Hello,

We sell toys through shops and online, and we want an interactive walking plush puppy for children of three and up. It should feel like a soft toy but walk like a dog: paws stepping, head turning, tail wagging. It goes forwards and backwards on hard, smooth floors at 60 mm/s or more on fresh batteries.

It should react to a hand waved about 150 mm from its nose, to stroking on the head and back, and to a tug on its leash, with about 15 sounds. Our leash clip needs a ring of 10 mm bore at the nape. The shop shelf needs a demonstration setting besides on and off.

Power is 6 V from ordinary AA cells (each up to 14.5 mm across and 50.5 mm long), at 3.4 W when walking. Standing, it must fit a carton of 340 x 230 x 330 mm inside (length, width, height). With batteries it may weigh 1.1 kg at most.

Children will hold it by a leg while it runs, and that must not break it. It must take 50 N on any paw, forwards or sideways; 50 N down on the back; 50 N sideways on the head; 70 N sideways at the root of the tail; a 90 N pull on the eyes and nose; and a 110 N press on the battery door. EN 71 and EN IEC 62115 apply, so the batteries must need a tool to reach.

We plan 100,000 a year. It is a middle-priced toy, and cost matters at every step.

Our factory sews, moulds, assembles electronics, prints and packs. Regular suppliers do pressings, die castings, wire and turned parts, springs, foam, circuit boards and catalogue hardware.

Kind regards,
Product manager, soft toys

# The design

**What a child does to it**

Walking is the light duty. At a budget of 800 g the puppy weighs 7.8 N, and its hind paws carry at most about half. The abuse is heavier: 50 N on a paw whose leg is 100 mm long is 5 N m at the hip, far more than a toy motor makes. So I size the drive for walking, let it slip when a leg is held, and size the linkage for the child.

Driven wheels in the paws would be the cheapest way to move, but then the puppy rolls and doesn't step. A motor for each leg steps well and costs too much. I choose one motor that works the two hind legs. A link on each side takes the swing to the front leg, and free rollers in the front soles let the hind paws push the body along. Reversing the motor reverses the walk.

**A two-millimetre crank**

Each hind leg hangs on a crank pin, and a slot in the leg slides over a fixed peg above it. The paw then follows a flat loop and lifts on its way back. Swing depends on the ratio of crank throw to peg distance. A 5 mm throw with the peg at 25 mm gives 11.5°, but as the paws pass each other one hangs nearly 10 mm up and the body rocks. A 2 mm throw with the peg at 10.5 mm gives asin(2/10.5) = 11° and a lift of 3.8 mm. Measured from the peg, 110 mm up, a step is about 2 x 110 x sin 11° = 42 mm.

The small crank costs force. At the ends of the swing the crank locks, and no clutch can relieve it. Then 50 N at the floor puts 50 x 100/10.3 = 485 N on the peg and about 540 N on the crank pin. The peg is therefore a slice 14 mm long in the direction of its load and 3.4 mm thick: 485 N x 2.6 mm / 111 mm³ = 11 MPa, easy for ABS. The 7 mm acetal pin sees 540 x 2.65 / 33.4 = 43 MPa, about two thirds of what acetal bears.

The side link's pins sit 16 mm below the hip and 26.5 mm above the shoulder. Since 10.5 + 16 = 26.5, the front leg swings the same 11°, but the opposite way, so diagonal legs advance together. A front paw loads the link with 50 x 100/26.5 = 189 N. A 5 x 2 mm steel strip 139 mm long buckles at 360 N, so I stamp it.

For sideways pulls, a lug on the torso passes through each leg's inner wall and carries a 19 mm acetal keeper. It takes 50 x 100/41.5 = 120 N. The same lug stops the leg just past its swing.

**Motor, belt and a clutch that gives way**

With the stance paw moving about 18 mm per radian of crank, the most the hind pads can push before they skid is about 4 N. That is 70 N mm, plus 8 N mm to lift the body: under 80 N mm.

A 130-size motor gives 2 mN m at 8,000 rpm, or 1.7 W from 3.4 W. A moulded worm is compact, but at 35% efficiency and the same ratio it leaves 73 N mm, which is too little. I use a round belt at 2.5:1, which keeps teeth off the fastest shaft, then spur stages of 3.6, 3.6 and 3.2. Together they make 104:1. At 60% efficiency the crank gets 0.12 N m at 77 rpm. Acetal and nylon gears alternate, so like never runs on like.

The last gear is loose on the shaft and drives through 35° ramps under a coil spring of about 29 N. At a mean radius of 7.2 mm, greased, it slips near 0.2 N m, which is about 11 N at a paw held in mid-stride. The belt then pulls about 0.8 N. I estimate it can carry 1.1 N once it has relaxed, a thin margin.

The crankshaft is a 4 mm steel hexagon, so the cranks press on 180° apart without keys. Their hubs run in long bosses of the torso, which keeps most of the paw loads out of the gearbox.

**Head and tail from the same shaft**

An eccentric of 3.6 mm throw pushes an acetal rod along the spine. Its fork turns the hollow neck post on a 20.7 mm arm, 10° either way. A 45° slot in it rocks a wire crank, which wags the tail 20° either way.

This eccentric locks too. 70 N on the tail wire, 17.5 mm above its axis, comes back to the slot as 70 x 17.5/9.8/cos 45° = 177 N, so the slot lies in a full plate with a rim behind it. Above the wire the tail is a soft elastomer core that bends over. The neck post is a 22 mm tube with a 17 mm bore. 50 N at eye height bends it to about 7 MPa, and the head's lead runs through it.

**Soles that clear the floor**

The rollers stand 4.8 mm out of the front soles. A flat sole at that depth would dig its toe 1.3 mm below the roller at full swing. Curved to a 150 mm radius, the sole keeps 2.2 mm clear. The hind soles shut in an elastomer pad, and only its four treads come out.

**Cells, board and leads**

Four cells lie side by side, 58 mm wide, between torso walls about 65 mm apart. Stacked two by two they would lift the board until its plugs came within about 4 mm of the spine rod, with no room for leads. The door hooks in at the rear and has one captive M3 screw in a brass insert. The main board sits on the battery box, and every lead to it from the body and head has a keyed plug. One five-core lead goes up the neck to a small head board for the crown foil and the infrared sensor behind the nose. A leaf switch on the eccentric tells the controller when the feet are side by side. The controller is to stop the motor after 2 s above 0.7 A, and a resettable fuse on the motor can backs it up.

**Shells, coat and the order they close in**

At 100,000 a year the hard body is injection moulded: ABS for shells and box, acetal or nylon where things run. Walls are 1.3 to 1.6 mm with draft, and screw pillars are cored and nest into each other, so the pillars also set the register. Shafts are cold headed from wire. The plush is shaped over forms, trimmed and sewn.

The left torso shell takes the switches, rod, neck post, speaker, tail, gearbox and battery box, all from one side. Leads are plugged in, and the right shell closes it. Legs follow, and the bare mechanism can be run before it is dressed. The coat is drawn up the legs, screwed to the battery box along the hatch, and stitched shut along the back by hand. The soles trap its cuffs. The head follows. Cells change through the belly flap and the soles unscrew from below; any other repair means unpicking a seam.

**Against the brief**

- Carton, 340 x 230 x 330 mm: met. 306 x 199 x 300 mm with feet side by side and head straight, and under 330 mm long if it stops at full stride.
- Mass, 1.1 kg: 800 g is a budget. Plush and head may push it above 900 g. To be weighed.
- Speed, 60 mm/s: 77 rpm x 66 mm a turn, after an allowance for slip, is 85 mm/s. I expect nearer 70 under load. To be tested.
- 6 V: met, by four cells of 1.5 V. The largest fit: 4 x 14.5 = 58 mm in a bay of 58.6 mm, and 50.5 mm in 58 mm, with 4.5 mm left for the spring between the contacts. 3.4 W: the motor alone draws that at its rated point, and the board's 50 mA adds 0.3 W: 3.7 W in all. Walking needs less torque, under 80 of the 120 N mm, so its draw should be lower and is to be measured; above 3.4 W the motor must change. The motor's share is 0.57 A, and on long runs at full load a fuse that holds 0.5 A at 20 °C may trip and stop the puppy in mid-walk. The one on the can holds 0.9 A at 20 °C and 0.6 A at 60 °C, so it carries 0.57 A until the can passes about 65 °C. To be tested on long runs, and with a leg held and the controller's cut-out disabled, when it must still open before the motor overheats.
- Soft feel: not yet shown. The head has only 2 mm of plush over its hard shell. To be tried by hand; if it is too hard, the shell must shrink to make room for foam.
- Hard floors: the 3.8 mm lift suits them. To be tested.
- Paws, 50 N: peg and link hold by the sums above. The pin's sum leaves out the notch at its foot, which has no radius yet: one is to be drawn and the stress worked out. Keeper screws and the whole leg are to be tested.
- Back, head and tail loads: to be tested on the closed shells. The tail's wire is the weak spot: 70 N bends and twists it to about 870 MPa at its front bearing, where C45 steel would stay bent and leave the tail crooked. It is therefore hard-drawn spring steel, 3 mm thick, which yields only above 1,000 MPa; it costs a little more, and its tight bends are to be tried.
- Eyes and nose, 90 N: about 3 MPa in their posts and staked beads. The plush round them is to be tested.
- Door, 110 N: no sum yet. The braced deck and its grooves in the torso are to be calculated, then tested.
- Held leg: the clutch slips at 0.2 N m, before the motor stalls at 0.37 N m. Wear and belt relaxation are to be tested.
- Wave, stroke, tug, sounds: not yet met. The sensors, leash switch and speaker are provided; the program and its 15 sounds are still to be written. The sensor is rated for 200 mm; its range through the nose is to be tested.
- Leash ring, 10 mm: met, by a welded ring of that bore.
- Demonstration setting: not yet met. The slide switch has a position for it, in which a wave or a stroke is to bring one sound and one turn of the crank forwards and one back, so that the puppy ends about where it began. This is still to be programmed.
- EN 71 and EN IEC 62115: the door needs a screwdriver and its screw stays captive. The full tests are to be done.
- 100,000 a year: the processes suit it, but the hand-sewn back seam is the slow step. Its time and the sewers it needs are to be worked out.
- Cost: not costed. Parts, tools and labour are to be priced before release.

design.py (build123d, millimetres) builds the pieces and their assembly, and ends with product, the parts list, where each made piece names the folder of its shop programs. Part 1 of 3:

FILE: design.py
"""Interactive walking plush puppy. X is forward, Y to its left, Z up from the floor."""
import functools
import math

from build123d import *


# ---------------------------------------------------------------- sizes: plush
PLUSH, EAR_PLUSH, KNIT = 2.0, 1.5, 1.0
WAIST_X = -26
WAIST_SEAM = [(WAIST_X, 102), (-21, 122), (-8, 136), (4, 150)]  # (x, z): it rises straight, then sweeps forward over the back
SEAM_W, SEAM_DEPTH = 1, 0.35  # where stitching draws the pile in
RUMP_SEAM = [(-2, 99), (14, 98), (26, 92), (32, 74), (31, 48), (32, 14)]  # (y, z): round the gusset and down the back of the leg
SHOULDER_SEAM = [(37, 114), (30, 96), (25, 80), (24, 72)]  # (x, z), as are the next two
HEAD_DART = [(22, 190), (26, 179), (30, 170), (38, 160)]
MUZZLE_SEAM = [(127, 218), (134, 216), (143, 213), (152, 207)]
WALE_R, WALE_DEPTH, CUFF_WALES, COLLAR_WALES = 2.5, 0.1, 72, 120  # ribs of the knit cuffs and the ribbon
NECK_X, NECK_Z = 64, 149  # neck axis; the body skin ends at this height and the head skin starts 1 above
FACE_SEAM_X = 76
BELLY_Z = 48
HIND_HEM_Z, FORE_HEM_Z = 8, 12
HATCH_W, HATCH_STEP_X, HATCH_NOSE_W, HATCH_FRONT_X = 63, 45, 40, 66  # opening in the belly for the battery door and the switch
NECK_BAND_Z = (147.5, 152.5)
TAIL_HOLE, CORD_HOLE = 16, 3

# A row is one section of a loft: its station, then low, widest and high along the first cross axis,
# the same along the second, and how full its low and high ends are (2 is an ellipse).
# Lofts along Z have (z, rear, widest, front, inner, widest, outer); the left side is given.
HIND_ROWS = [
    (3, -129, -103, -77, 25, 45, 65, 2.1, 2.1), (8, -135, -103, -71, 19, 45, 71, 2.1, 2.1),
    (11, -141, -104, -67, 14, 45, 74, 2.2, 2.2), (16, -144, -105, -65, 11, 44, 76, 2.2, 2.2),
    (23, -145, -105, -65, 11, 44, 76, 2.2, 2.2), (33, -144, -105, -70, 13, 43, 73, 2.2, 2.2),
    (43, -139, -101, -63, 14, 42, 72, 2.2, 2.2), (53, -133, -96, -54, 12, 40, 71, 2.2, 2.3),
    (62, -129, -92, -44, 6, 37, 70, 2.2, 2.5), (68, -127, -89, -27, -4, 33, 69, 2.2, 2.8),
    (74, -126, -87, -14, -18, 27, 68, 2.2, 3.2), (84, -125, -85, -12, -42, 14, 66, 2.3, 3.6),
    (96, -124, -83, -12, -60, 2, 63, 2.4, 3.8), (110, -122, -81, -10, -57.5, 0, 57.5, 2.4, 3.5),
    (122, -118, -77, 14, -50, 0, 50, 2.4, 2.9), (131, -107, -52, 28, -35, 0, 35, 2.3, 3),
    (136, -94, -28, 28, -25, 0, 25, 2, 2.6), (139, -56, -12, 22, -15, 0, 15, 1.9, 2.2),
    (140.5, -18, -4, 10, -4, 0, 4, 2, 2)]
FORE_ROWS = [
    (7, 54, 83, 112, 47, 67, 87, 2.1, 2.1), (12, 47, 83, 119, 41, 67, 93, 2.1, 2.1),
    (15, 41, 83, 125, 36, 67, 96, 2.2, 2.2), (21, 39, 83, 127, 34, 66, 97, 2.2, 2.2),
    (32, 36, 80, 121, 33, 64, 93, 2.2, 2.2), (43, 32, 74, 112, 31, 60, 87, 2.2, 2.2),
    (53, 27, 68, 101, 28, 56, 82, 2.2, 2.2), (62, 21, 64, 96, 20, 50, 79, 2.2, 2.3),
    (68, -18, 62, 94, 8, 44, 77, 2.2, 2.4), (74, -38, 61, 93, -10, 36, 76, 2.4, 2.5),
    (84, -45, 60, 95, -40, 20, 73, 2.7, 2.7), (96, -47, 60, 98.5, -62, 4, 69, 2.9, 2.8),
    (110, -46, 60, 100.5, -64, 0, 64, 2.9, 2.7), (122, -45, 61, 101.5, -58, 0, 58, 2.7, 2.6),
    (131, -30, 62, 102, -54, 0, 54, 2.3, 2.4), (137, -15, 63, 102.5, -50, 0, 50, 2, 2.3),
    (141, -3, 63, 103, -47, 0, 47, 1.9, 2.2), (144, 8, 64, 103, -44, 0, 44, 1.9, 2.1),
    (148, 23, 64, 103, -43, 0, 43, 2, 2.1), (151, 25, 64, 103, -43, 0, 43, 2.1, 2.1),
    (156, 25, 64, 103, -43, 0, 43, 2.1, 2.1)]
# Belly gusset, muzzle and chin are lofts along X: (x, bottom, widest, top, left, middle, right).
BELLY_ROWS = [
    (-122, 76, 80, 84, -5, 0, 5, 2, 2), (-120, 63, 78, 94, -18, 0, 18, 2.4, 2),
    (-114, 53, 76, 102, -30, 0, 30, 3, 2), (-100, 49, 76, 108, -41, 0, 41, 3.6, 2),
    (-70, BELLY_Z, 76, 112, -49, 0, 49, 4, 2), (-26, BELLY_Z, 76, 112, -51, 0, 51, 6.5, 2),
    (30, BELLY_Z, 76, 112, -54, 0, 54, 6.5, 2), (68, BELLY_Z, 78, 112, -50, 0, 50, 5, 2),
    (83, 53, 80, 108, -42, 0, 42, 3.4, 2), (92, 63, 82, 102, -30, 0, 30, 2.6, 2),
    (95, 73, 84, 97, -17, 0, 17, 2.2, 2), (96, 84, 88, 92, -4, 0, 4, 2, 2)]
HEAD_ROWS = [(z, rear, NECK_X, front, -half, 0, half, 2.1, full) for z, rear, front, half, full in [
    (144, 25, 103, 43, 2.1), (151, 25, 103, 43, 2.1), (155, 25, 108, 44, 2.1), (159, 24, 115, 51, 2.2),
    (166, 16, 122, 61, 2.3), (176, 8, 127, 69, 2.4), (187, 2, 131, 74, 2.4), (200, -2, 132, 76, 2.2),
    (214, -4, 131, 76, 1.9), (228, -4, 130, 75, 1.8), (242, -1, 128, 72, 1.8), (259, 8, 122, 65, 1.9),
    (274, 20, 114, 54, 2), (286, 32, 105, 40, 2), (295, 44, 94, 24, 2), (299, 54, 80, 11, 2),
    (300, 61, 68, 3, 2)]]
MUZZLE_ROWS = [
    (104, 176, 200, 234, -26, 0, 26, 2.6, 1.9), (122, 174, 197, 233, -32, 0, 32, 2.8, 1.9),
    (132, 174, 196, 230, -32, 0, 32, 2.8, 1.9), (142, 175, 195, 224, -31, 0, 31, 2.7, 1.9),
    (150, 178, 195, 217, -27, 0, 27, 2.5, 2), (156, 183, 196, 210, -19, 0, 19, 2.3, 2),
    (159, 190, 197, 204, -10, 0, 10, 2.1, 2), (160, 195, 197, 199, -3, 0, 3, 2, 2)]
MOUTH_Z = 172
CHIN_ROWS = [
    (92, 159, 167, 176, -22, 0, 22, 2.2, 3), (108, 154, 165, 174, -25, 0, 25, 2.2, 3.5),
    (120, 155, 165, MOUTH_Z, -24, 0, 24, 2.2, 4), (131, 158, 166, MOUTH_Z, -20, 0, 20, 2.2, 4),
    (138, 161, 167, MOUTH_Z, -14, 0, 14, 2.2, 3), (141, 164, 168, 171, -7, 0, 7, 2, 2.2)]
# Ears and tail: the rows are the room inside, and the plush lies outside them.
EAR_FLAP_ROWS = [
    (197, 68, 72, 76, 84, 86, 88, 2, 2), (199, 62, 73, 84, 81, 86, 90, 2.3, 2.3),
    (207, 58, 76, 94, 79, 86, 93, 2.6, 2.6), (224, 52, 79, 106, 78, 87, 96, 2.6, 2.6),
    (239, 46, 79, 112, 77, 87, 98, 2.6, 2.6), (250, 45, 79, 114, 75, 86, 96, 2.6, 2.6),
    (258, 54, 83, 114, 72, 83, 93, 2.6, 2.6), (268, 67, 87, 111, 68, 79, 88, 2.5, 2.5),
    (276, 73, 85, 101, 67, 75, 82, 2.3, 2.3), (281, 77, 82, 88, 69, 73, 77, 2, 2),
    (282, 79, 81, 84, 71, 73, 75, 2, 2)]
EAR_ROOT_TURN = 20  # the rolled root of the ear is turned about the neck axis to face the head
EAR_ROOT_ROWS = [
    (238, -5, -1, 3, 77, 79, 81, 2, 2), (243, -13, -1, 12, 73, 79, 85, 2.2, 2.2),
    (256, -16, 2, 23, 67, 77, 87, 2.4, 2.4), (270, -14, 6, 29, 57, 71, 83, 2.4, 2.4),
    (280, -12, 7, 27, 48, 63, 76, 2.4, 2.4), (286, -9, 7, 22, 43, 57, 69, 2.3, 2.3),
    (290, -1, 7, 15, 46, 54, 62, 2.1, 2.1), (291, 4, 7, 10, 51, 53, 55, 2, 2)]
EAR_SEAM = ((84, 39.5, 285.5), 65, 15)  # where the left ear is sewn on, and how that is turned and raised
TAIL_ROWS = [(z, rear, (rear + front) / 2, front, -half, 0, half, 2.4, 2.4) for z, rear, front, half in [
    (114, -118, -96, 7), (124, -123, -91, 8), (132, -128, -90, 9), (144, -129, -93, 9), (156, -126, -95, 9),
    (164, -120, -94, 8), (169, -112, -93, 7), (173, -109, -93.5, 6), (176, -105.5, -95, 4), (177.5, -102, -97.5, 1.8)]]
TAIL_X, TAIL_SEAM_Z, RUMP_SLOPE = -104, 132, 27
COLLAR_R, COLLAR_FLAT, COLLAR_W, COLLAR_Z, COLLAR_TILT = 39.5, 8, 10, 150, 5
CHEST, CHEST_LEAN = (103, 141.5), 4.6  # where the ribbon leaves the collar, and how the chest falls away under it
TAG_DROP, TAG_H, TAG_W, TAG_T = 29.5, 27, 42, 2
HANGER, HANGER_CORNER = (37, 10), 0.5
FLAP_SIDE, FLAP_CORNER = [(-35, 36), (38, 36), (56, 25), (75, 23)], 5  # (x, y) of the belly flap's left edge
FLAP_TAPE, FLAP_HINGE_X, FLAP_CATCH_X = (6, 40), -30, 69.5
MOUTH, MOUTH_CORNER = (12, 24), 5
EYE, EYE_AT, EYE_TURN, EYE_RISE = (27, 34), (115.4, 41, 228), 33, 6
NOSE, NOSE_AT, NOSE_RISE = (21, 13), (155.8, 0, 207), 28
STUD_D, STUD_BORE = 9, 6.5  # posts of eyes and nose
RETAINER_H, BEAD_D, BEAD_H = 3, 11.4, 1.2  # each post is swaged to a bead behind its retainer, which shears at over 700 N
EYE_GRIP, NOSE_GRIP = 1.4, 2.2  # from the back of an eye or the nose to its retainer

# ---------------------------------------------------------------- sizes: mouldings and screws
WALL, THIN, LIGHT = 1.6, 1.5, 1.3
DRAFT, DEEP_DRAFT = 0.6, 1
PILOT, CLEAR, BOSS = 2.1, 2.9, 5.5  # for 2.6 mm tapping screws
SMALL_PILOT = 1.7  # for 2.2 mm tapping screws
WELL_D, WELL_BORE = 8.2, 5.6  # cored pillars that reach from a shell's wall to a screw
SEAT, GRIP = 2.0, 8.0  # plastic under a screw's head, and round its thread
SPIGOT_D, SPIGOT_H, SPIGOT_TAPER, SPIGOT_PLAY = 5.2, 2, 5, 0.1  # the pillars of two shells nest, and so set them in register
LIP_T, LIP_H = 0.85, 1.5  # stepped rim of the torso

# ---------------------------------------------------------------- sizes: walking linkage
CRANK, SHOULDER = (-82, 100), (63, 100)  # (x, z)
THROW, PEG_REACH = 2, 10.5  # each hind leg swings 11 deg either way and rises and falls by the throw
LINK_DROP, LEVER = 16, 26.5  # link pins below the hip and above the shoulder, so diagonal legs go together
LEAN = math.asin((LINK_DROP + LEVER) / (SHOULDER[0] - CRANK[0]))  # peg and link pins stand square to the link
SWING = math.degrees(math.asin(THROW / PEG_REACH))
STRIDE = 66  # gained in one turn of the crank: two steps, less their play and slip
# The crank locks near its dead centres, so the linkage itself bears 50 N on a paw:
# 490 N on the peg (11 MPa), 540 N on the crank pin (43 MPa), 190 N along a side link (it buckles at 360)
PIN_D, LINK_PIN_D, SHAFT_D = 7, 5, 4
PEG_D, PEG_T, PEG_WAY = 14, 3.4, 8.8  # the peg is a slice of a cylinder that lies along its load; length of its slot
JAW_W, JAW_RELIEF_R = 3.5, 2  # the slot's two jaws run down into the hub, and their inside corners are relieved
JAW_LAND_Z = 98  # above this, a land ties the jaws to the sides of the leg
STOP_D, STOP_FOOT_Y, STOP_Y, STOP_GAP = 8, 31.2, 38.6, 0.3  # lugs that stop each leg just past its swing
KEEPER_D, KEEPER_T = 19, 2.4  # a disc on each lug holds the leg against a sideways pull: 120 N for 50 N on the paw
LAND_Y, PLAY = STOP_Y - 0.2, 0.2  # thickened bearing lands of the legs
LINK_Y, LINK_T, LINK_W, LINK_EYE, LINK_BORE = 40.1, 2, 5, 11, LINK_PIN_D + 0.2
LEG_Y = 35.3  # inner face of the hubs
HIP_Y, SHOULDER_Y = 40.4, 46.5  # outer face of the hubs
CLIP_T, GROOVE_D, GROOVE_W = 0.6, 3.2, 0.7  # DIN 6799 3.2
SHOULDER_SHAFT_L, SHAFT_SEAT_Y, SHAFT_COLLAR_D, SHAFT_COLLAR_T = 99, 24.4, 6.5, 1.5


def toward(at, reach, degrees):
    """The point at that reach and angle from another."""
    return at[0] + reach * math.cos(math.radians(degrees)), at[1] + reach * math.sin(math.radians(degrees))


UPRIGHT = 90 + math.degrees(LEAN)
PEG = toward(CRANK, PEG_REACH, UPRIGHT)
HIND_LINK_PIN, FORE_LINK_PIN = toward(CRANK, -LINK_DROP, UPRIGHT), toward(SHOULDER, LEVER, UPRIGHT)
LINK_L = math.dist(toward(HIND_LINK_PIN, THROW, UPRIGHT), FORE_LINK_PIN)
LIFT = THROW * math.cos(LEAN)

# ---------------------------------------------------------------- sizes: feet and legs
PAD_T, ROLLER_PROUD = 1.2, 6
HIND_SOLE, FORE_SOLE = (58, 46), (65, 46)
HIND_FOOT, FORE_FOOT = (-103, 45, PAD_T + LIFT), (83, 67, ROLLER_PROUD)  # underside of the left soles at mid stroke
RIM_H, SOLE_H = 3, 10.4
FLOOR_H = SOLE_H + KNIT  # from the underside of a sole to that of its leg
ANKLE_HOLE, ANKLE_PLATE, ANKLE_Z = (48, 36), (54, 42), FLOOR_H + THIN + 0.2
SOLE_SCREW_X, SOLE_SEAT = 17, 3
TREAD, TREAD_D, TREAD_POST_D = (17, 9.6), 7.4, 3.6  # four treads of each grip pad stand out through the hind sole
KEEL, ROCKER_R = 1.2, 150  # the fore sole is rockered: how far its middle hangs, and its radius
HEEL, HIND_FLAT = 1.4, (44, 43.5)  # the hind sole rises that far from its flat to heel and toe
ROLLER_D, ROLLER_W, AXLE_D, AXLE_L = 22, 28, 2, 40
AXLE_H = ROLLER_D / 2 - ROLLER_PROUD
# Leg shells: (z, rear, widest, front, inner, outer); they part on a plane through two (y, z) points
HIND_LEG = dict(foot=HIND_FOOT, parting=((45, 15), (43, 110)), screws=[(-104, 32), (-96, 88)], link=HIND_LINK_PIN, way=0,
                pivot=CRANK, throw=THROW, stop=(-88, 69), rows=[
    (10, -133, -103, -73, 21, 69), (15, -134, -103, -72, 20, 70), (24, -137, -104, -72, 19, 70), (35, -136, -105, -76, 21, 67),
    (45, -130, -101, -70, 28, 65), (54, -125, -96, -63, 34.8, 64), (64, -121, -92, -59, 35.5, 63), (80, -114, -87, -58, 35.5, 59),
    (96, -106, -84, -62, 35.5, 54), (108, -102, -84, -66, 35.5, 50), (115, -99, -84, -70, 35.5, 47), (120, -93, -84, -75, 36.5, 45.2)])
FORE_LEG = dict(foot=FORE_FOOT, parting=((67, 17), (42, 128)), screws=[(78, 36), (47, 88)], link=FORE_LINK_PIN, way=180,
                pivot=SHOULDER, throw=0, stop=(61, 68), rows=[
    (11, 50, 83, 116, 44, 91), (17, 49, 83, 117, 42, 91), (24, 45, 83, 119, 39, 91), (33, 42, 80, 113, 38, 87),
    (44, 38, 74, 103, 37, 81), (54, 34, 68, 93, 36, 76), (66, 32, 63, 88, 35.5, 72), (84, 33, 60, 85, 35.5, 67),
    (100, 38, 61, 84, 35.5, 62), (115, 41, 59, 77, 35.5, 56), (127, 44, 56, 68, 35.5, 50), (133, 48, 55, 62, 36, 46),
    (136, 52, 55, 58, 37, 43)])

# ---------------------------------------------------------------- sizes: gearbox
PINION, WHEEL, CRANK_WHEEL = 10, 36, 32  # teeth
FINE, COARSE, SHIFT = 0.6, 0.8, 0.4  # modules, and the pinions' profile shift
BELT, SMALL_PITCH_R, LARGE_PITCH_R, BELT_SPAN = 1.6, 4, 10, 23
VEE, CHEEK = 40, 0.8  # the round belt wedges in its grooves: it carries 1.8 N new and 1.1 N relaxed, and the clutch slips at 0.8
RATIO = LARGE_PITCH_R / SMALL_PITCH_R * (WHEEL / PINION) ** 2 * CRANK_WHEEL / PINION  # 104: 8000 rpm give 77
TO_SECOND, TO_FIRST, TO_PULLEY, TO_MOTOR = -75, -45, 0, 65  # the way from each axis to the next, starting at the crank
SECOND = toward(CRANK, COARSE * (PINION + CRANK_WHEEL) / 2, TO_SECOND)
FIRST = toward(SECOND, FINE * (PINION + WHEEL) / 2, TO_FIRST)
PULLEY = toward(FIRST, FINE * (PINION + WHEEL) / 2, TO_PULLEY)
MOTOR = toward(PULLEY, BELT_SPAN, TO_MOTOR)
GEARBOX = [(-98, 116), (-72, 116), (-28.5, 106), (-28.5, 72), (-42, 60), (-92, 60), (-98, 85)]
GEARBOX_SCREWS = [(-64, 105.5), (-37, 77), (-84, 68), (-63, 90)]
GEARBOX_LUGS = [(-104, 80), (-31, 63), (-22, 96)]
BOX_Y, BOX_SPLIT_Y, LID_Y = 7.6, -19, -30.6  # outside of the base, joint face, outside of the lid
GEAR_PIN_D, GEAR_PIN_L, GEAR_PIN_OUT = 2, 16, 2.3  # shut in between blind holes; so much stands out toward the lid
SECOND_Y, FIRST_Y, PULLEY_Y = -8.7, -15.2, -19  # where each pinion starts
SECOND_FACES, FIRST_FACES, PULLEY_FACES = (7, 3.5), (4.5, 3), (4.2, 4)  # widths of pinion and wheel
BELT_Y = PULLEY_Y - PULLEY_FACES[0] - PULLEY_FACES[1] / 2
MOTOR_CAN = (20, 15, 25)  # 130 size
MOTOR_FUSE_D, MOTOR_FUSE_T, MOTOR_FUSE_Y = 7.9, 3, -1
HEX, CRANKSHAFT_L = 4, 64
BUSH_D, BUSH_L, BUSH_FLANGE = 7.5, 5, 1.5
BUSH_Y = (2.9, -16.8)  # where the flanges bear on base and lid
CLIP_YS = (BUSH_Y[0] + BUSH_L, BUSH_Y[1] - BUSH_L)  # two clips on the shaft stop the bushes and take the spring's thrust
CLUTCH_Y, CLUTCH_D, CLUTCH_T, SLEEVE_D, SOCKET_L, CRANK_FACE = -13.3, 18, 2, 6.8, 4, 5.5
RAMP_H, RAMP_ANGLE = 0.45, 35  # when the legs are held, the gear rides up the ramps and runs on
SPRING_WIRE, SPRING_D, SPRING_COILS, SPRING_FREE = 1.1, 9.5, 4, 14.5  # 29 N: the greased clutch slips at 0.2 N m, and the motor would stall at 0.37
SLEEVE_L = BUSH_Y[0] - BUSH_FLANGE - CLUTCH_Y  # the disc's sleeve seats on the bush, and so sets the spring
SPRING_L = SLEEVE_L - CRANK_FACE
HUB_D, HUB_Y, HUB_BOSS_D = 11.2, 24, 15.6
FLANGE_D, FLANGE_Y = 14.5, (HUB_Y, 25.6)  # behind the torso's boss, so a pull on the leg cannot draw the crank off

# ---------------------------------------------------------------- sizes: neck and tail drive
WAG, ECCENTRIC_D, ECCENTRIC_Y = 3.6, 16, (8.6, 17)
ROD_Y, ROD_T, ROD_Z, ROD_GUIDES = 10.5, 3.4, 110, (-18, 36)
NECK_ARM, WAG_PIN_D = 20.7, 4.5  # 10 deg either way
# The tail rocks about X on a wire crank, whose arm rides in a 45 deg slot of the wag rod: 20 deg, and 20 mm at its tip, either way
TAIL_Z, TAIL_ARM_X, TAIL_WIRE, TAIL_BEND_R, TAIL_ARM_L, TAIL_WIRE_TOP = 119.5, -44, 3, 4, 14, 137
TAIL_RIB_X, TAIL_CAM_T, TAIL_CAM_SLOT, TAIL_WAY = (-99, -57), 2, 3.9, 4.3  # bearing ribs; the rod's slotted plate; half the slot in the torso's back
TAIL_PLATE = [(-35, 127.5), (-52, 126.5)]  # (x, z) of that plate's top corners, under the torso's back
TAIL_PLATE_FOOT_X, TAIL_RIM_W, TAIL_RIM_H = -29, 1.8, 2  # it slopes down to the rod in front; a rim backs its rear edge, beside the slot's low end
TAIL_SWING = math.degrees(math.atan(WAG / (ROD_Y - ROD_T / 2 + TAIL_CAM_T / 2)))
TAIL_CORE_Z, TAIL_CORE_D, TAIL_FILL_Z = (128.5, 172), (7.4, 4), 138
NECK_ARM_HALF, NECK_STOP = 4.5, 8.7  # half the arm's width, and half the room between its two stops
POST_D, POST_BORE, POST_COLLAR_D, POST_COLLAR_T = 22, 17, 28, 2.5
NECK_RIB_Z, HEAD_FLOOR_Z, HEAD_RIB_Z = 124, 153, 171
RIB = 2.0

# ---------------------------------------------------------------- sizes: torso and head shells
TORSO_Y, TORSO_FLOOR_Z, TORSO_TOP_Z, TORSO_FRONT_X = 34, 51, 143, 93
BACK = ((-116, 125), (-20, 131))
TORSO = [(-100, TORSO_FLOOR_Z), (78, TORSO_FLOOR_Z), (TORSO_FRONT_X, 95), (TORSO_FRONT_X, TORSO_TOP_Z), (42, TORSO_TOP_Z), BACK[1], BACK[0], (-116, 75)]
TORSO_CORNER, TORSO_EDGE, TORSO_DRAFT = 14, 12, 1
TORSO_SCREWS = [(-101, 67), (-107, 104), (-22, 122.5), (38, 132), (77, 84), (49, 76)]
SPEAKER_Z, SPEAKER_D, SPEAKER_T, MAGNET_D = 112, 28, 3, 16
SPEAKER_X = TORSO_FRONT_X - WALL - 0.3
LEAF_SWITCH, LEAF_SWITCH_Y = (-60, 83), 17.5
LEAF_PRESS = 0.3
LEASH_SWITCH, LEASH_SWITCH_Y = (16, 122), 3
DOWEL_D, DOWEL_REACH = 2, 8.5  # a pin beside its screw clocks each switch
CORD_X, LEASH_STOP_Z, LEASH_TRAVEL = 20, 134.5, 2  # past this travel, two ribs of the torso take the pull of the leash
RING_BORE, RING_WIRE, RING_AT, RING_SLOPE = 10, 2, (14, 0, 145.7), 14  # the ring lies in the pile of the nape
BACK_FOIL, FOIL_T, BACK_FOIL_LEAD_X = (64, 20), 0.2, -28
HEAD_SLACK = 0.4  # between plush and shell
HEAD_SCREWS = [(-61, 197), (61, 197), (-47, 262), (47, 262)]  # (y, z)
CROWN_FOIL, CROWN_FOIL_X = (38, 56), 41  # seen from above
NOSE_LEAD_Z, NOSE_LEAD_D = 197, 12  # the sensor's plug passes this hole
HEAD_BOARD, HEAD_BOARD_AT, HEAD_BOARD_HOLES = (32, 30), (114, 0, 238), [(-12, 0), (12, 0)]
HEAD_SOCKETS = {"neck": (-7.5, -10, 5), "nose": (7.5, -10, 4), "crown": (0, 10, 2)}

# ---------------------------------------------------------------- sizes: battery box and board
CELL_D, CELL_L, CELL_PITCH = 14.3, 50.3, 14.5  # AA (IEC LR6)
CELL_YS = [k * CELL_PITCH for k in (1.5, 0.5, -0.5, -1.5)]  # side by side, in the order of the circuit
BAY_X, BAY_L, BAY_W = 10.5, 58, 58.6
CRADLE, CRADLE_L = 2.9, 46  # ribs of box and door stop this far from the cells' axes
DECK_Z, DECK_X, DECK_W, DECK_GRIP = 54, (-31, 68), (50, 41), 2.3  # rear and front end, each in a groove of the torso
DECK_ROOT_W, DECK_TIP = 53, 3.2  # each end widens toward the bay, and only its tip is plain
BRACE_T, BRACE_Z = 1.4, (56.5, 68)  # a brace along each edge of the deck rises from the tip to a corner of the bay
CELL_Z = DECK_Z + 7.4
ROOF_Z = CELL_Z + 7.5
DOOR_X, DOOR_TONGUE_W, DOOR_TABS, DOOR_SLIDE = (-25, 52.5), 26, (-8, 8), 2.6
DOOR_SCREW_X, DOOR_SCREW_L, DOOR_THREAD_L, DOOR_WAIST_D = 47, 12, 4.5, 2.2  # captive, as EN IEC 62115 asks
CAPTIVE_D, CAPTIVE_T, DOOR_BOSS_D, INSERT_Z = 6, 1, 8.6, 60  # the screw backs out of the insert into the door's boss, and stops on its washer
INSERT_D, INSERT_L = 4, 6  # M3 heat-set insert
SWITCH_X, SWITCH_Z, SWITCH_HOLES, SWITCH_TRAVEL = 60.5, 62, (-11.5, 11.5), 2.5
SWITCH_FLOOR = 1  # shuts the pilots of the switch's screws, so that no finger meets their points
STRIP_W, STRIP_T, STRIP_Z, STRIP_SCREWS = 5.5, 1, BELLY_Z + PLUSH, [(-23.4, 21), (48.5, 16.5)]
CONTACT_T, CONTACT_W, END_W, CONTACT_TAB = 0.4, 12, 11.5, (4, 8)
TONGUE_W, TONGUE_ROOT, TONGUE_ANGLE, TONGUE_R, TONGUE_GAP = 4, -3.6, 30, 0.8, 0.6
TONGUE_H = 2.4  # meets a cell's plus button
COIL_WIRE, COIL_D, COIL_TURNS, COIL_FREE = 0.45, 4.9, 4, 8.5  # at its minus end: 3.1 to 4.7 N on cells of 49.2 to 50.5
COIL_L = BAY_L - 0.15 - TONGUE_H - CELL_L - CONTACT_T
BOARD, BOARD_T, BOARD_X, BOARD_Z = (55, 40), 1.6, 13, 76
BOARD_HOLES, BOARD_RESTS, BOARD_HOLE_D = [(-23, -12.5), (23, 12.5)], [(-23, 12.5), (23, -12.5)], 2.4
# Keyed JST PH sockets on the board: middle (x, y) and ways
SOCKETS = {"motor": (-20, 16.5, 2), "position": (-11, 16.5, 2), "supply": (10, 16.5, 3),
           "back": (-14, -16.5, 2), "leash": (-5, -16.5, 2), "head": (8, -16.5, 5), "speaker": (21, -16.5, 2)}
PLUG_H, PLUG_PITCH = 8, 2

# ---------------------------------------------------------------- lofts
ALONG_X = Plane((0, 0, 0), x_dir=(0, 0, 1), z_dir=(1, 0, 0))


def faired(rows, count):
    """Rows at even steps, on curves that pass through the given ones."""
    steps = [math.hypot(b[0] - a[0], 0.6 * max(abs(v - u) for u, v in zip(a[1:7], b[1:7]))) for a, b in zip(rows, rows[1:])]
    rates = [[(v - u) / h for u, v in zip(a, b)] for a, b, h in zip(rows, rows[1:], steps)]
    slopes = [rates[0], *([2 * p * q / (p + q) if p * q > 0 else 0 for p, q in zip(a, b)] for a, b in zip(rates, rates[1:])), rates[-1]]
    out = []
    for i in range(count):
        s, k = i * sum(steps) / (count - 1), 0
        while k < len(steps) - 1 and s > steps[k]:
            s, k = s - steps[k], k + 1
        t, h = s / steps[k], steps[k]
        out.append([(1 + 2 * t) * (1 - t) ** 2 * a + t * (1 - t) ** 2 * h * p + t * t * (3 - 2 * t) * b + t * t * (t - 1) * h * q
                    for a, b, p, q in zip(rows[k], rows[k + 1], slopes[k], slopes[k + 1])])
    return out


def section_point(row, angle):
    """The point of a row's outline that lies at that angle from its middle."""
    station, u0, um, u1, v0, vm, v1, low, high = row
    c, s = math.cos(angle), math.sin(angle)
    full = high if c > 0 else low
    reach = (abs(c) ** full + abs(s) ** full) ** (-1 / full)
    return Vector(um + reach * c * (u1 - um if c > 0 else um - u0), vm + reach * s * (v1 - vm if s > 0 else vm - v0), station)


def sections(rows, depth=0.0, count=30, round_count=32):
    """The outlines of a loft as rings of points, taken in by depth along the surface's normal."""
    angles = [2 * math.pi * (k + 0.5) / round_count - math.pi / 2 for k in range(round_count)]
    rings = [[section_point(row, a) for a in angles] for row in faired(rows, count)]
    out = []
    for i, ring in enumerate(rings):
        below, above = rings[max(i - 1, 0)], rings[min(i + 1, count - 1)]
        points = [p - (ring[(k + 1) % round_count] - ring[k - 1]).cross(above[k] - below[k]).normalized() * depth for k, p in enumerate(ring)]
        if i in (0, count - 1):
            level = sum(p.Z for p in points) / round_count
            points = [Vector(p.X, p.Y, level) for p in points]
        out.append(points)
    return out


def body(rows, depth=0.0, count=30, at=Plane.XY):
    """A smooth solid through rows, less a skin of that depth."""
    rings = [[at.from_local_coords(p) for p in ring] for ring in sections(rows, depth, count)]
    return Solid.make_loft([Wire(Edge.make_spline(ring, periodic=True, parameters=list(range(len(ring) + 1)))) for ring in rings])


def room(x0, x1, y0, y1, z0, z1):
    """A box between those planes."""
    return Solid.make_box(x1 - x0, y1 - y0, z1 - z0, Plane((x0, y0, z0)))


# ---------------------------------------------------------------- drafted features
def sheet(axis, level):
    """The plane across an axis, on which (u, v) are the other two coordinates in their order."""
    return {"x": Plane((level, 0, 0), (0, 1, 0), (1, 0, 0)), "y": Plane((0, level, 0), (1, 0, 0), (0, -1, 0)), "z": Plane((0, 0, level))}[axis]


def heading(axis, length):
    return Vector(*(length * (axis == name) for name in "xyz"))


def post(axis, at, d, root, tip, draft=DRAFT):
    """A round post or core pin from root to tip, d across at the tip."""
    base, length = Plane(sheet(axis, root).from_local_coords(at), z_dir=heading(axis, tip - root)), abs(tip - root)
    if not draft:
        return Solid.make_cylinder(d / 2, length, base)
    return Solid.make_cone(d / 2 + length * math.tan(math.radians(draft)), d / 2, length, base)


def drawn(axis, outline, root, tip, draft=DRAFT):
    """An outline drawn from root to tip, narrowing by the draft."""
    face, way = sheet(axis, root) * outline.face(), heading(axis, tip - root)
    face = face if face.normal_at().dot(way) > 0 else -face
    return Solid.extrude_taper(face, way, draft) if draft else Solid.extrude(face, way)


def outline(corners, radius=0.0):
    with BuildSketch() as shape:
        Polygon(*corners, align=None)
        if radius:
            fillet(shape.vertices(), radius)
    return shape.sketch


def rib(axis, u0, u1, v0, v1, root, tip, draft=DRAFT, radius=0.0):
    """A rib or pocket with those sides at its root."""
    return drawn(axis, outline([(u0, v0), (u1, v0), (u1, v1), (u0, v1)], radius), root, tip, draft)


def slot(a, b, width):
    with BuildSketch() as shape:
        SlotCenterPoint(((a[0] + b[0]) / 2, (a[1] + b[1]) / 2), b, width)
    return shape.sketch


def oval(size, z0, z1, less=0.0, draft=1.0, at=(0, 0)):
    """An upright oval, smaller by less all round, that narrows from z0 to z1."""
    wires = []
    for z in (z0, z1):
        off = less + abs(z - z0) * math.tan(math.radians(draft))
        wires.append(Wire(Edge.make_ellipse(size[0] / 2 - off, size[1] / 2 - off, Plane((*at, z)))))
    return Solid.make_loft(wires, ruled=True)


def well(axis, at, outside, tip):
    """The pillar of a screw well, from beyond a shell's wall to its tip."""
    return post(axis, at, WELL_D, outside, tip, DEEP_DRAFT)


def well_bores(axis, at, outside, tip, tapped):
    """What cores a pillar out, and its pilot or clearance hole."""
    way = math.copysign(1, outside - tip)
    floor = tip + way * (GRIP if tapped else SEAT)
    return [post(axis, at, WELL_BORE, outside, floor, DEEP_DRAFT), post(axis, at, PILOT - 0.15 if tapped else CLEAR, floor + way, tip - 5 * way, DRAFT * tapped)]


def spigot(axis, at, outside, seam):
    """The tapered end of a tapped pillar, which stands past the seam."""
    way = math.copysign(1, outside - seam)
    return post(axis, at, SPIGOT_D, seam + way, seam - way * SPIGOT_H, SPIGOT_TAPER)


def joint_bores(axis, at, outside, seam, tapped):
    """The bores of a pillar that meets the other shell's; the one that takes the screw's head has the spigot's socket."""
    way = math.copysign(1, outside - seam)
    if tapped:
        return well_bores(axis, at, outside, seam - way * SPIGOT_H, True)
    tip = seam + way * SPIGOT_H
    return [*well_bores(axis, at, outside, tip, False), post(axis, at, SPIGOT_D + SPIGOT_PLAY, seam - 2 * way, tip, SPIGOT_TAPER)]


def hexagon(across):
    with BuildSketch() as shape:
        RegularPolygon(across / 2, 6, major_radius=False)
    return shape.sketch


def teeth(module, count, shift):
    """An involute gear's outline, 20 deg, with a tooth on +X and backlash for moulded teeth."""
    angle = math.radians(20)
    involute = lambda a: math.tan(a) - a
    pitch = module * count / 2
    base, root, tip = pitch * math.cos(angle), pitch + module * (shift - 1.25), pitch + module * min(1 + shift, 1.3)
    half = lambda r: (math.pi / 2 + 2 * shift * math.tan(angle) - 0.08) / count + involute(angle) - involute(math.acos(min(base / r, 1)))
    spot = lambda r, a: Vector(r * math.cos(a), r * math.sin(a))
    edges = []
    for k in range(count):
        mid, step = 2 * math.pi * k / count, 2 * math.pi / count
        for side in (-1, 1):
            flank = [spot(r, mid + side * half(r)) for r in (root, base, (2 * base + tip) / 3 + 0.1 * module, tip)]
            edges += [Edge.make_line(*flank[:2]), Edge.make_three_point_arc(*flank[1:])]
        edges.append(Edge.make_line(spot(tip, mid - half(tip)), spot(tip, mid + half(tip))))
        edges.append(Edge.make_line(spot(root, mid + half(root)), spot(root, mid + step - half(root))))
    return Face(Wire(edges))


def turned(profile):
    """A solid of revolution about Z from (r, z) corners."""
    return Solid.revolve(Plane.XZ * outline(profile).face(), 360, Axis.Z)


# ---------------------------------------------------------------- plush panels
# Each panel is what a form's plush skin leaves inside a box
@functools.cache
def belly_body(depth):
    return body(BELLY_ROWS, depth, 40, ALONG_X)


def hind_loft(depth, lift):
    """A left hindquarter whose paw is raised by lift."""
    return body([(z + lift * min(max((62 - z) / 40, 0), 1), *rest) for z, *rest in HIND_ROWS], depth, 56)


def hind_body(depth, lift, within):
    return (hind_loft(depth, lift) & within) + (belly_body(depth) & within)


def fore_body(depth, within):
    return (body(FORE_ROWS, depth, 48) & within) + (belly_body(depth) & within)


@functools.cache
def head_body(depth):
    return body(HEAD_ROWS, depth, 36)


def blended(a, b, radius):
    """Two lofts as one, with the crease between them rounded."""
    both = a + b
    return both.fillet(radius, new_edges(a, b, combined=both)) if radius else both


def face_body(depth, within):
    return blended(head_body(depth) & within, body(CHIN_ROWS, depth, 14, ALONG_X), 1.15 * depth) + body(MUZZLE_ROWS, depth, 16, ALONG_X)


def facing(at, turn, rise):
    """A seat on the head: its Z looks forward, turned to the left and raised by those angles."""
    return Pos(*at) * Rot(0, 0, turn) * Rot(0, -rise, 0) * Location(Plane.YZ)


def ear_seat(side):
    (x, y, z), turn, rise = EAR_SEAM
    return facing((x, side * y, z), side * turn, rise)


def ear_body(depth):
    """The hanging flap and the rolled root of the left ear, seen from its seam."""
    seam = ear_seat(1).inverse()
    root = body(EAR_ROOT_ROWS, depth, 26, Plane(seam * Pos(NECK_X, 0, 0) * Rot(0, 0, -EAR_ROOT_TURN)))
    return blended(body(EAR_FLAP_ROWS, depth, 32, Plane(seam)), root, 0 if depth else 1.2)


TAIL_SEAT = Pos(TAIL_X, 0, TAIL_SEAM_Z) * Rot(0, -RUMP_SLOPE, 0)


def tail_body(depth):
    return body(TAIL_ROWS, depth, 44, Plane(TAIL_SEAT.inverse()))


def panel(x0, x1, y0, y1, z0, z1):
    """The box that a panel is trimmed to, and a larger one for what it covers."""
    return room(x0, x1, y0, y1, z0, z1), room(x0 - 3, x1 + 3, y0 - 3, y1 + 3, z0 - 3, z1 + 3)


def hind_panel(lift):
    return panel(-160, WAIST_SEAM[-1][0] - 6, 0, 110, HIND_HEM_Z + lift, 160)


def waist_trim(way):
    """What lies ahead of the waist seam (way 1) or behind it, seen from the side."""
    knee, bow, end, top = WAIST_SEAM
    far = WAIST_X + 100 * way
    with BuildSketch() as waste:
        with BuildLine():
            ThreePointArc(knee, bow, end)
            Polyline(end, top, (far, top[1]), (far, BELLY_Z - 8), (WAIST_X, BELLY_Z - 8), knee)
        make_face()
    return waste.sketch


def hatch():
    """The opening in the belly, seen from above."""
    side = [(WAIST_X - 6, HATCH_W / 2), (HATCH_STEP_X, HATCH_W / 2), (HATCH_STEP_X, HATCH_NOSE_W / 2), (HATCH_FRONT_X, HATCH_NOSE_W / 2)]
    return outline(both_sides(side), 3)


def both_sides(side):
    """The corners of an outline that is symmetric about X, from those on its left."""
    return [*((x, -y) for x, y in side), *reversed(side)]


def stitching(axis, points, start, end, *under):
    """The furrow of a seam that follows those points, seen along an axis, down to the bodies under it."""
    with BuildSketch() as line:
        with BuildLine():
            Spline(*points)
        trace(line_width=SEAM_W)
    return drawn(axis, line.sketch, start, end, 0).cut(*under)


FORE_PANEL = panel(WAIST_X, 140, 0, 110, FORE_HEM_Z, NECK_Z)
HEAD_PANEL = panel(-20, FACE_SEAM_X, 0, 90, NECK_Z + 1, 310)
FACE_PANEL = panel(FACE_SEAM_X, 170, -90, 90, NECK_Z + 1, 310)


EYE_SEATS = [facing((EYE_AT[0], side * EYE_AT[1], EYE_AT[2]), side * EYE_TURN, EYE_RISE) for side in (1, -1)]
NOSE_SEAT = facing(NOSE_AT, 0, NOSE_RISE)


def hind_skin(lift):
    trim, past = hind_panel(lift)
    with BuildPart() as skin:
        add(hind_body(0, lift, trim))
        add(hind_body(PLUSH, lift, past), mode=Mode.SUBTRACT)
        add([drawn("y", waist_trim(1), -5, 90, 0), post("z", (TAIL_X, 0), TAIL_HOLE, 145, 120, 0)], mode=Mode.SUBTRACT)
        add(stitching("x", RUMP_SEAM, -160, -116, hind_loft(SEAM_DEPTH, lift)), mode=Mode.SUBTRACT)
    return skin.part


def make_left_hind_skin():
    return hind_skin(2 * LIFT)


def make_right_hind_skin():
    return mirror(hind_skin(0), Plane.XZ)


@functools.cache
def make_left_fore_skin():
    trim, past = FORE_PANEL
    with BuildPart() as skin:
        add(fore_body(0, trim))
        add(fore_body(PLUSH, past), mode=Mode.SUBTRACT)
        add([drawn("y", waist_trim(-1), -5, 90, 0), drawn("z", hatch(), BELLY_Z - 4, BELLY_Z + 6, 0),
             post("z", (CORD_X, 0), CORD_HOLE, NECK_Z + 2, NECK_Z - 9, 0)], mode=Mode.SUBTRACT)
        add(stitching("y", SHOULDER_SEAM, 50, 90, body(FORE_ROWS, SEAM_DEPTH, 48)), mode=Mode.SUBTRACT)
    return skin.part


def make_right_fore_skin():
    return mirror(make_left_fore_skin(), Plane.XZ)


@functools.cache
def make_left_head_skin():
    trim, past = HEAD_PANEL
    with BuildPart() as skin:
        add(head_body(0) & trim)
        add(head_body(PLUSH) & past, mode=Mode.SUBTRACT)
        add(stitching("y", HEAD_DART, 25, 80, head_body(SEAM_DEPTH)), mode=Mode.SUBTRACT)
    return skin.part


def make_right_head_skin():
    return mirror(make_left_head_skin(), Plane.XZ)


def make_face_skin():
    trim, past = FACE_PANEL
    with BuildPart() as skin:
        add(face_body(0, trim))
        add(face_body(PLUSH, past), mode=Mode.SUBTRACT)
        add([seat * post("z", (0, 0), STUD_D, 4, -6, 0) for seat in (*EYE_SEATS, NOSE_SEAT)], mode=Mode.SUBTRACT)
        add([stitching("y", MUZZLE_SEAM, 14 * side, 40 * side, body(MUZZLE_ROWS, SEAM_DEPTH, 16, ALONG_X)) for side in (1, -1)], mode=Mode.SUBTRACT)
    return skin.part


def make_neck_band():
    """Rib knit behind the collar, sewn to the body's plush and the head's; it shuts the neck and twists with it."""
    with BuildPart() as band:
        add(head_body(PLUSH) & room(0, 130, -60, 60, *NECK_BAND_Z))
        add(head_body(PLUSH + KNIT), mode=Mode.SUBTRACT)
    return band.part


@functools.cache
def make_left_ear():
    with BuildPart() as ear:
        add(ear_body(-EAR_PLUSH))
        split(bisect_by=Plane.XY)
        add(ear_body(0), mode=Mode.SUBTRACT)
    return ear.part


def make_right_ear():
    return mirror(make_left_ear(), Plane.YZ)


def make_tail_cover():
    with BuildPart() as cover:
        add(tail_body(-PLUSH))
        split(bisect_by=Plane.XY)
        add(tail_body(0), mode=Mode.SUBTRACT)
    return cover.part


def wales(path, count, height, draft=0.0):
    """The furrows between the ribs of a band, as round rods that stand on its outline."""
    rods = []
    for k in range(count):
        at, out = path.position_at((k + 0.5) / count), path.tangent_at((k + 0.5) / count).cross(Axis.Z.direction)
        out *= math.copysign(1, out.dot(at))
        up = Axis.Z.direction - out * math.tan(math.radians(draft))
        rods.append(Solid.make_cylinder(WALE_R, height + 2, Plane(at + out * (WALE_R - WALE_DEPTH) - up, out.cross(up), up)))
    return rods


def cuff(sole, low):
    """A ribbed band round a sole's wall, turned in at the top to be trapped under the leg."""
    with BuildPart() as band:
        add(oval(sole, low, FLOOR_H))
        add([oval(sole, low, SOLE_H, KNIT), oval(ANKLE_HOLE, FLOOR_H + 1, low, -0.5, 0)], mode=Mode.SUBTRACT)
        add(wales(Edge.make_ellipse(sole[0] / 2, sole[1] / 2, Plane.XY.offset(low)), CUFF_WALES, FLOOR_H - low, 1), mode=Mode.SUBTRACT)
    return band.part


def make_hind_cuff():
    return cuff(HIND_SOLE, RIM_H)


def make_fore_cuff():
    with BuildPart() as band:
        add(cuff(FORE_SOLE, -KEEL))
        add(rocker(WALL), mode=Mode.INTERSECT)
    return band.part


def cloth(size, radius, thickness):
    with BuildPart() as patch:
        with BuildSketch():
            RectangleRounded(*size, radius)
        extrude(amount=thickness)
    return patch.part


def make_belly_flap():
    """Hinged at its rear edge; hook and loop hold its tip."""
    with BuildPart() as flap:
        extrude(outline(both_sides(FLAP_SIDE), FLAP_CORNER), PLUSH, dir=(0, 0, 1))
    return flap.part


def make_flap_tape():
    return cloth(FLAP_TAPE, HANGER_CORNER, KNIT)


def make_hook_tape():
    return cloth(FLAP_TAPE, HANGER_CORNER, KNIT / 2)


def make_loop_tape():
    return cloth(FLAP_TAPE, HANGER_CORNER, KNIT / 2)


def make_mouth_lining():
    return cloth(MOUTH, MOUTH_CORNER, KNIT)


def make_tag_ribbon():
    return cloth(HANGER, HANGER_CORNER, KNIT)


def make_collar():
    with BuildPart() as collar:
        with BuildSketch():
            SlotCenterToCenter(COLLAR_FLAT, 2 * (COLLAR_R + KNIT), rotation=90)
            SlotCenterToCenter(COLLAR_FLAT, 2 * COLLAR_R, rotation=90, mode=Mode.SUBTRACT)
        extrude(amount=COLLAR_W / 2, both=True)
        add(wales(collar.faces().sort_by(Axis.Z)[0].outer_wire(), COLLAR_WALES, COLLAR_W), mode=Mode.SUBTRACT)
    return collar.part


def make_muzzle_filling():
    with BuildPart() as wad:
        add(body(MUZZLE_ROWS, PLUSH, 16, ALONG_X) & room(130, 170, -40, 40, 160, 240))
        add(NOSE_SEAT * post("z", (0, 0), 19, 5, -30, 0), mode=Mode.SUBTRACT)
    return wad.part


@functools.cache
def make_left_flank_wadding():
    with BuildPart() as wad:
        add(body(FORE_ROWS, PLUSH, 48) & room(-20, 18, 46, 90, 78, 118))
    return wad.part


def make_right_flank_wadding():
    return mirror(make_left_flank_wadding(), Plane.XZ)


def make_tail_filling():
    with BuildPart() as wad:
        add(body(TAIL_ROWS, 0, 44) & room(-140, -80, -20, 20, TAIL_FILL_Z, 190))
        add(Pos(TAIL_X, 0, 0) * tail_finger(), mode=Mode.SUBTRACT)
    return wad.part


def make_skin_strip():
    """Sewn flat along one side of the hatch with the coat, and screwed to the battery box once the coat is on."""
    (rear_x, rear_y), (front_x, front_y) = STRIP_SCREWS
    edge, back, ahead = HATCH_W / 2, rear_x + 2.8, 2 * front_x - HATCH_STEP_X
    corners = [(back - 7, rear_y - 3.5), (back, rear_y - 3.5), (back, edge), (HATCH_STEP_X, edge), (HATCH_STEP_X, front_y - 3.5), (ahead, front_y - 3.5),
               (ahead, edge - 2), (HATCH_STEP_X - 1, edge + STRIP_W), (back - 7, edge + STRIP_W)]
    with BuildPart() as strip:
        extrude(outline(corners, 1.5), STRIP_T, dir=(0, 0, 1))
        with Locations(*STRIP_SCREWS):
            Hole(BOARD_HOLE_D / 2)
    return strip.part


# ---------------------------------------------------------------- eyes, nose, tag
def dome(size, height, crown):
    """An oval with a crowned top."""
    with BuildPart() as cap:
        with BuildSketch():
            Ellipse(size[0] / 2, size[1] / 2)
        extrude(amount=height + 1)
        with Locations(Plane((0, 0, height - crown), (0, 0, -1), (1, 0, 0))):
            Sphere(crown, mode=Mode.INTERSECT)
    return cap.part

def button(size, height, crown, grip, staked):
    """A glossy dome on a hollow post, whose end is heat-swaged over the retainer; as moulded, the post is longer by that much plastic."""
    neck, bore = grip + RETAINER_H, STUD_BORE - 0.1
    length = neck + BEAD_H * (1 if staked else (BEAD_D ** 2 - STUD_BORE ** 2) / (STUD_D ** 2 - STUD_BORE ** 2))
    with BuildPart() as stud:
        add([dome(size, height, crown), Solid.make_cone(STUD_D / 2, STUD_D / 2 - length * math.tan(math.radians(DRAFT)), length, Plane((0, 0, 0), z_dir=(0, 0, -1)))])
        if staked:
            add(post("z", (0, 0), BEAD_D, -neck, -length, 0))
        add(post("z", (0, 0), bore, -length, 0), mode=Mode.SUBTRACT)
    return stud.part


def eye(staked):
    """The iris stands a little proud of the white."""
    with BuildPart() as ball:
        add([button(EYE, 3.4, 56, EYE_GRIP, staked), dome((20, 20), 4.3, 32)])
    return ball.part


def make_eye():
    return eye(True)


def nose(staked):
    """Dark, but clear to the infrared sensor in its post."""
    return button(NOSE, 3, 26, NOSE_GRIP, staked)


def make_nose():
    return nose(True)


def make_retainer():
    """Slips over the post and squeezes the plush while the post is swaged."""
    with BuildPart() as washer:
        bore = STUD_D / 2 + 0.05
        add(turned([(bore + 0.4, 0), (7.5, 0), (7.5, -1.4), (6.2, -1.4), (6, -RETAINER_H), (bore, -RETAINER_H), (bore, -0.4)]))
    return washer.part


def make_tag():
    lobe = 7.5
    with BuildPart() as tag:
        with BuildSketch() as bone:
            Rectangle(TAG_W - 2 * lobe, 17)
            with GridLocations(TAG_W - 2 * lobe, TAG_H - 2 * lobe, 2, 2):
                Circle(lobe)
            fillet(bone.vertices(), 2)
        extrude(amount=TAG_T)
        fillet(tag.faces().sort_by(Axis.Z)[-1].edges(), 1)
        add([post("z", (x, 5), 1.6, 0, TAG_T, 0) for x in (-2, 2)], mode=Mode.SUBTRACT)
    return tag.part


# ---------------------------------------------------------------- torso
def torso_body(depth):
    """The left half of the torso, less a skin of that depth."""
    with BuildSketch() as profile:
        add(outline(TORSO, TORSO_CORNER))
        if depth:
            offset(amount=-depth)
    with BuildPart() as half:
        add(drawn("y", profile.sketch, 0, TORSO_Y - depth, TORSO_DRAFT))
        fillet(half.faces().sort_by(Axis.Y)[-1].edges(), TORSO_EDGE - depth)
    return half.part


def torso_openings():
    """Notches in the rim of the left half: neck, tail and its bearings, battery hatch, speaker grille, leash cord and the back foil's lead."""
    grille = [rib("y", TORSO_FRONT_X - WALL - 1, TORSO_FRONT_X + 2, z - 1.1, z + 1.1, 0, 10) for z in (SPEAKER_Z + 4.5 * k for k in (-1.5, -0.5, 0.5, 1.5))]
    wire, low = TAIL_WIRE / 2 + 0.15, TORSO_FLOOR_Z - 2
    return [post("z", (NECK_X, 0), POST_D + 0.3, NECK_RIB_Z - 1, TORSO_TOP_Z + 2, 0),
            rib("y", TAIL_X - wire, TAIL_X + wire, TAIL_Z + 2, TAIL_Z + 9, 0, TAIL_WAY),
            *(post("x", (0, TAIL_Z), TAIL_WIRE + 0.2, x - 1.5, x + 1.5, 0) for x in TAIL_RIB_X),
            rib("y", WAIST_X - 1, HATCH_STEP_X, low, DECK_Z + 5, 0, TORSO_Y + 2) + rib("y", HATCH_STEP_X - 1, HATCH_FRONT_X - 0.5, low, DECK_Z, 0, HATCH_NOSE_W / 2),
            post("z", (CORD_X, 0), CORD_HOLE - 0.6, LEASH_STOP_Z, TORSO_TOP_Z, 0), post("z", (BACK_FOIL_LEAD_X, 0), 2, 128, 133, 0), *grille]


def torso_lip(play):
    """The inner step of the rim, along the belly, back and chest."""
    with BuildSketch() as stretches:
        with BuildSketch(mode=Mode.PRIVATE) as outer:
            add(outline(TORSO, TORSO_CORNER))
            offset(amount=LIP_T + play - WALL)
        with BuildSketch(mode=Mode.PRIVATE) as inner:
            add(outline(TORSO, TORSO_CORNER))
            offset(amount=-WALL - play)
        for x0, x1, z0, z1 in ((-118, -36, 48, 70), (-95, -61, 120, 140), (-53, -32, 120, 140), (-14, 14, 120, 140), (74, 95, 54, 94)):
            add(outline([(x0 - play, z0 - play), (x1 + play, z0 - play), (x1 + play, z1 + play), (x0 - play, z1 + play)]))
        add(outer.sketch, mode=Mode.INTERSECT)
        add(inner.sketch, mode=Mode.SUBTRACT)
    return stretches.sketch.faces()


def peg(root, tip):
    """A slice of a cylinder, square to the hind leg's slot."""
    band = Pos(*PEG) * Rot(0, 0, math.degrees(LEAN)) * outline([(-PEG_D, -PEG_T / 2), (PEG_D, -PEG_T / 2), (PEG_D, PEG_T / 2), (-PEG_D, PEG_T / 2)])
    return post("y", PEG, PEG_D - 0.05, root, tip) & drawn("y", band, root, tip)


def upright_box(centre, width, length, radius):
    """A rectangle whose length lies along the line from the crank to the peg."""
    return Pos(*centre) * Rot(0, 0, math.degrees(LEAN)) * outline([(u * width / 2, v * length / 2) for u, v in ((-1, -1), (1, -1), (1, 1), (-1, 1))], radius)


@functools.cache
def torso_half():
    """What both shells have, as on the left."""
    out, wall, land = TORSO_Y + 1, TORSO_Y - WALL, LEG_Y - PLAY
    back, stops = SPEAKER_X - SPEAKER_T, [leg["stop"] for leg in (HIND_LEG, FORE_LEG)]
    hip_pad = upright_box(toward(CRANK, 3.5, UPRIGHT), 19, 26, 5)
    with BuildPart() as hollow:
        add(torso_body(WALL))
        add([well("y", at, out, 0) for at in TORSO_SCREWS], mode=Mode.SUBTRACT)
        add([rib("y", NECK_X - 18, NECK_X + 18, NECK_RIB_Z + 0.1, NECK_RIB_Z + RIB + 0.5, out, -1),
             *(rib("y", x - 1.1, x + 1.1, TAIL_Z - 3.7, BACK[1][1], out, -1) for x in TAIL_RIB_X),
             *(rib("y", x - 0.9, x + 0.9, LEASH_STOP_Z - 0.4, TORSO_TOP_Z, out, -1) for x in (CORD_X - 2.3, CORD_X + 2.3)),
             rib("y", back - 1.8, back + 0.2, SPEAKER_Z - 15, SPEAKER_Z + 15, out, -1),
             *(rib("y", *sorted((x - way * (DECK_GRIP + 0.4), x + way * 2)), TORSO_FLOOR_Z - 1, DECK_Z + 3.6, out, -1) for x, way in zip(DECK_X, (-1, 1))),
             post("y", SHOULDER, 8, out, SHAFT_SEAT_Y, DEEP_DRAFT), post("y", CRANK, HUB_BOSS_D, out, FLANGE_Y[1] + PLAY), drawn("y", hip_pad, out, wall - 0.8),
             *(post("y", at, STOP_D, out, STOP_FOOT_Y) for at in stops)], mode=Mode.SUBTRACT)
        for x, way, width in zip(DECK_X, (-1, 1), DECK_W):
            lean = width / 2 * math.tan(math.radians(DRAFT)) + 0.03
            add(rib("y", *sorted((x - way * 5, x + way * lean)), DECK_Z - lean, DECK_Z + THIN + lean, 0, width / 2 + 0.1))
    with BuildPart() as shell:
        add(torso_body(0))
        add(hollow.part, mode=Mode.SUBTRACT)
        add([drawn("y", hip_pad, wall + 1, land), drawn("y", slot(SHOULDER, FORE_LINK_PIN, 10), wall + 1, land), peg(wall + 1, HIP_Y - 0.3),
             *(post("y", at, KEEPER_D, wall + 0.6, land) for at in stops), *(post("y", at, STOP_D, wall + 1, STOP_Y) for at in stops)])
        add([*torso_openings(), post("x", (0, SPEAKER_Z), MAGNET_D + 0.1, back - 3, back + 0.5, 0),
             post("y", CRANK, HUB_D + 0.2, FLANGE_Y[1], LEG_Y), *(post("y", at, PILOT - 0.1, STOP_Y, STOP_FOOT_Y - 1) for at in stops)], mode=Mode.SUBTRACT)
    return shell.part


# Pillars of the left shell that carry the works: place and tip
CARRIERS = [*((at, BOX_Y) for at in GEARBOX_LUGS), (LEAF_SWITCH, LEAF_SWITCH_Y), (LEASH_SWITCH, LEASH_SWITCH_Y)]
GUIDE_Y = ROD_Y - ROD_T / 2 - 0.2


def make_left_torso_shell():
    out, inside = TORSO_Y + 1, torso_body(WALL / 2)
    guides = [(x, ROD_Z) for x in ROD_GUIDES]
    with BuildPart() as shell:
        add(torso_half())
        add([*(spigot("y", at, out, 0) for at in TORSO_SCREWS), *(drawn("y", face, 0, -LIP_H, 0) for face in torso_lip(0))])
        add([well("y", at, out, tip) & inside for at, tip in CARRIERS])
        for ((x, z), tip), way in zip(CARRIERS[-2:], (1, -1)):
            add([rib("y", *sorted((x + way * 3.5, x + way * (DOWEL_REACH + 1.8))), z - 1.5, z + 1.5, out, tip) & inside,
                 post("y", (x + way * DOWEL_REACH, z), DOWEL_D - 0.1, tip, tip - 2.5)])
        add([well("y", at, out, ROD_Y + ROD_T / 2 + 0.1) & inside for at in guides])
        add([post("y", at, BOSS - 0.1, GUIDE_Y + 5, GUIDE_Y) for at in guides])
        add([rib("y", *sorted(NECK_X + way * x for x in (NECK_STOP, NECK_STOP + 2.4)), NECK_RIB_Z - 3.1, NECK_RIB_Z + 1, out, 18) & inside for way in (-1, 1)])
        add([bore for at in TORSO_SCREWS for bore in joint_bores("y", at, out, 0, True)], mode=Mode.SUBTRACT)
        for at, tip in (*CARRIERS, *((at, GUIDE_Y) for at in guides)):
            add(well_bores("y", at, out, tip, True), mode=Mode.SUBTRACT)
        add(post("y", SHOULDER, SHAFT_D - 0.04, 20, out + 2, 0), mode=Mode.SUBTRACT)
    return shell.part


def make_right_torso_shell():
    with BuildPart() as shell:
        add(torso_half())
        add([bore for at in TORSO_SCREWS for bore in joint_bores("y", at, TORSO_Y + 1, 0, False)], mode=Mode.SUBTRACT)
        add([drawn("y", face, 0, LIP_H + 0.1, 0) for face in torso_lip(SPIGOT_PLAY)], mode=Mode.SUBTRACT)
        add(post("y", SHOULDER, SHAFT_D + 0.1, 20, TORSO_Y + 3, 0), mode=Mode.SUBTRACT)
    return mirror(shell.part, Plane.XZ)


# ---------------------------------------------------------------- head
def neck_notch():
    """Seat of the neck post and its two keys in the head's floor and rib."""
    z0, z1 = HEAD_FLOOR_Z - 2, HEAD_RIB_Z + 4
    return post("z", (NECK_X, 0), POST_D, z0, z1, 0) + room(NECK_X - 1.55, NECK_X + 1.55, -POST_COLLAR_D / 2 - 0.1, POST_COLLAR_D / 2 + 0.1, z0, z1)


EYE_POCKETS = [(side * (EYE_AT[1] - 2), EYE_AT[2] - 0.5) for side in (1, -1)]
EYE_POCKET_D, EYE_POCKET_X, LEAD_POCKET_X = 21, 103, 120
HEAD_DEPTH = PLUSH + HEAD_SLACK
RIM_TABS = [(-0.9, 0.9, 292.5, 302), (67.5, 78, 229.1, 230.9), (-78, -67.5, 229.1, 230.9)]  # (y0, y1, z0, z1): ribs of the face that reach inside the skull's rim
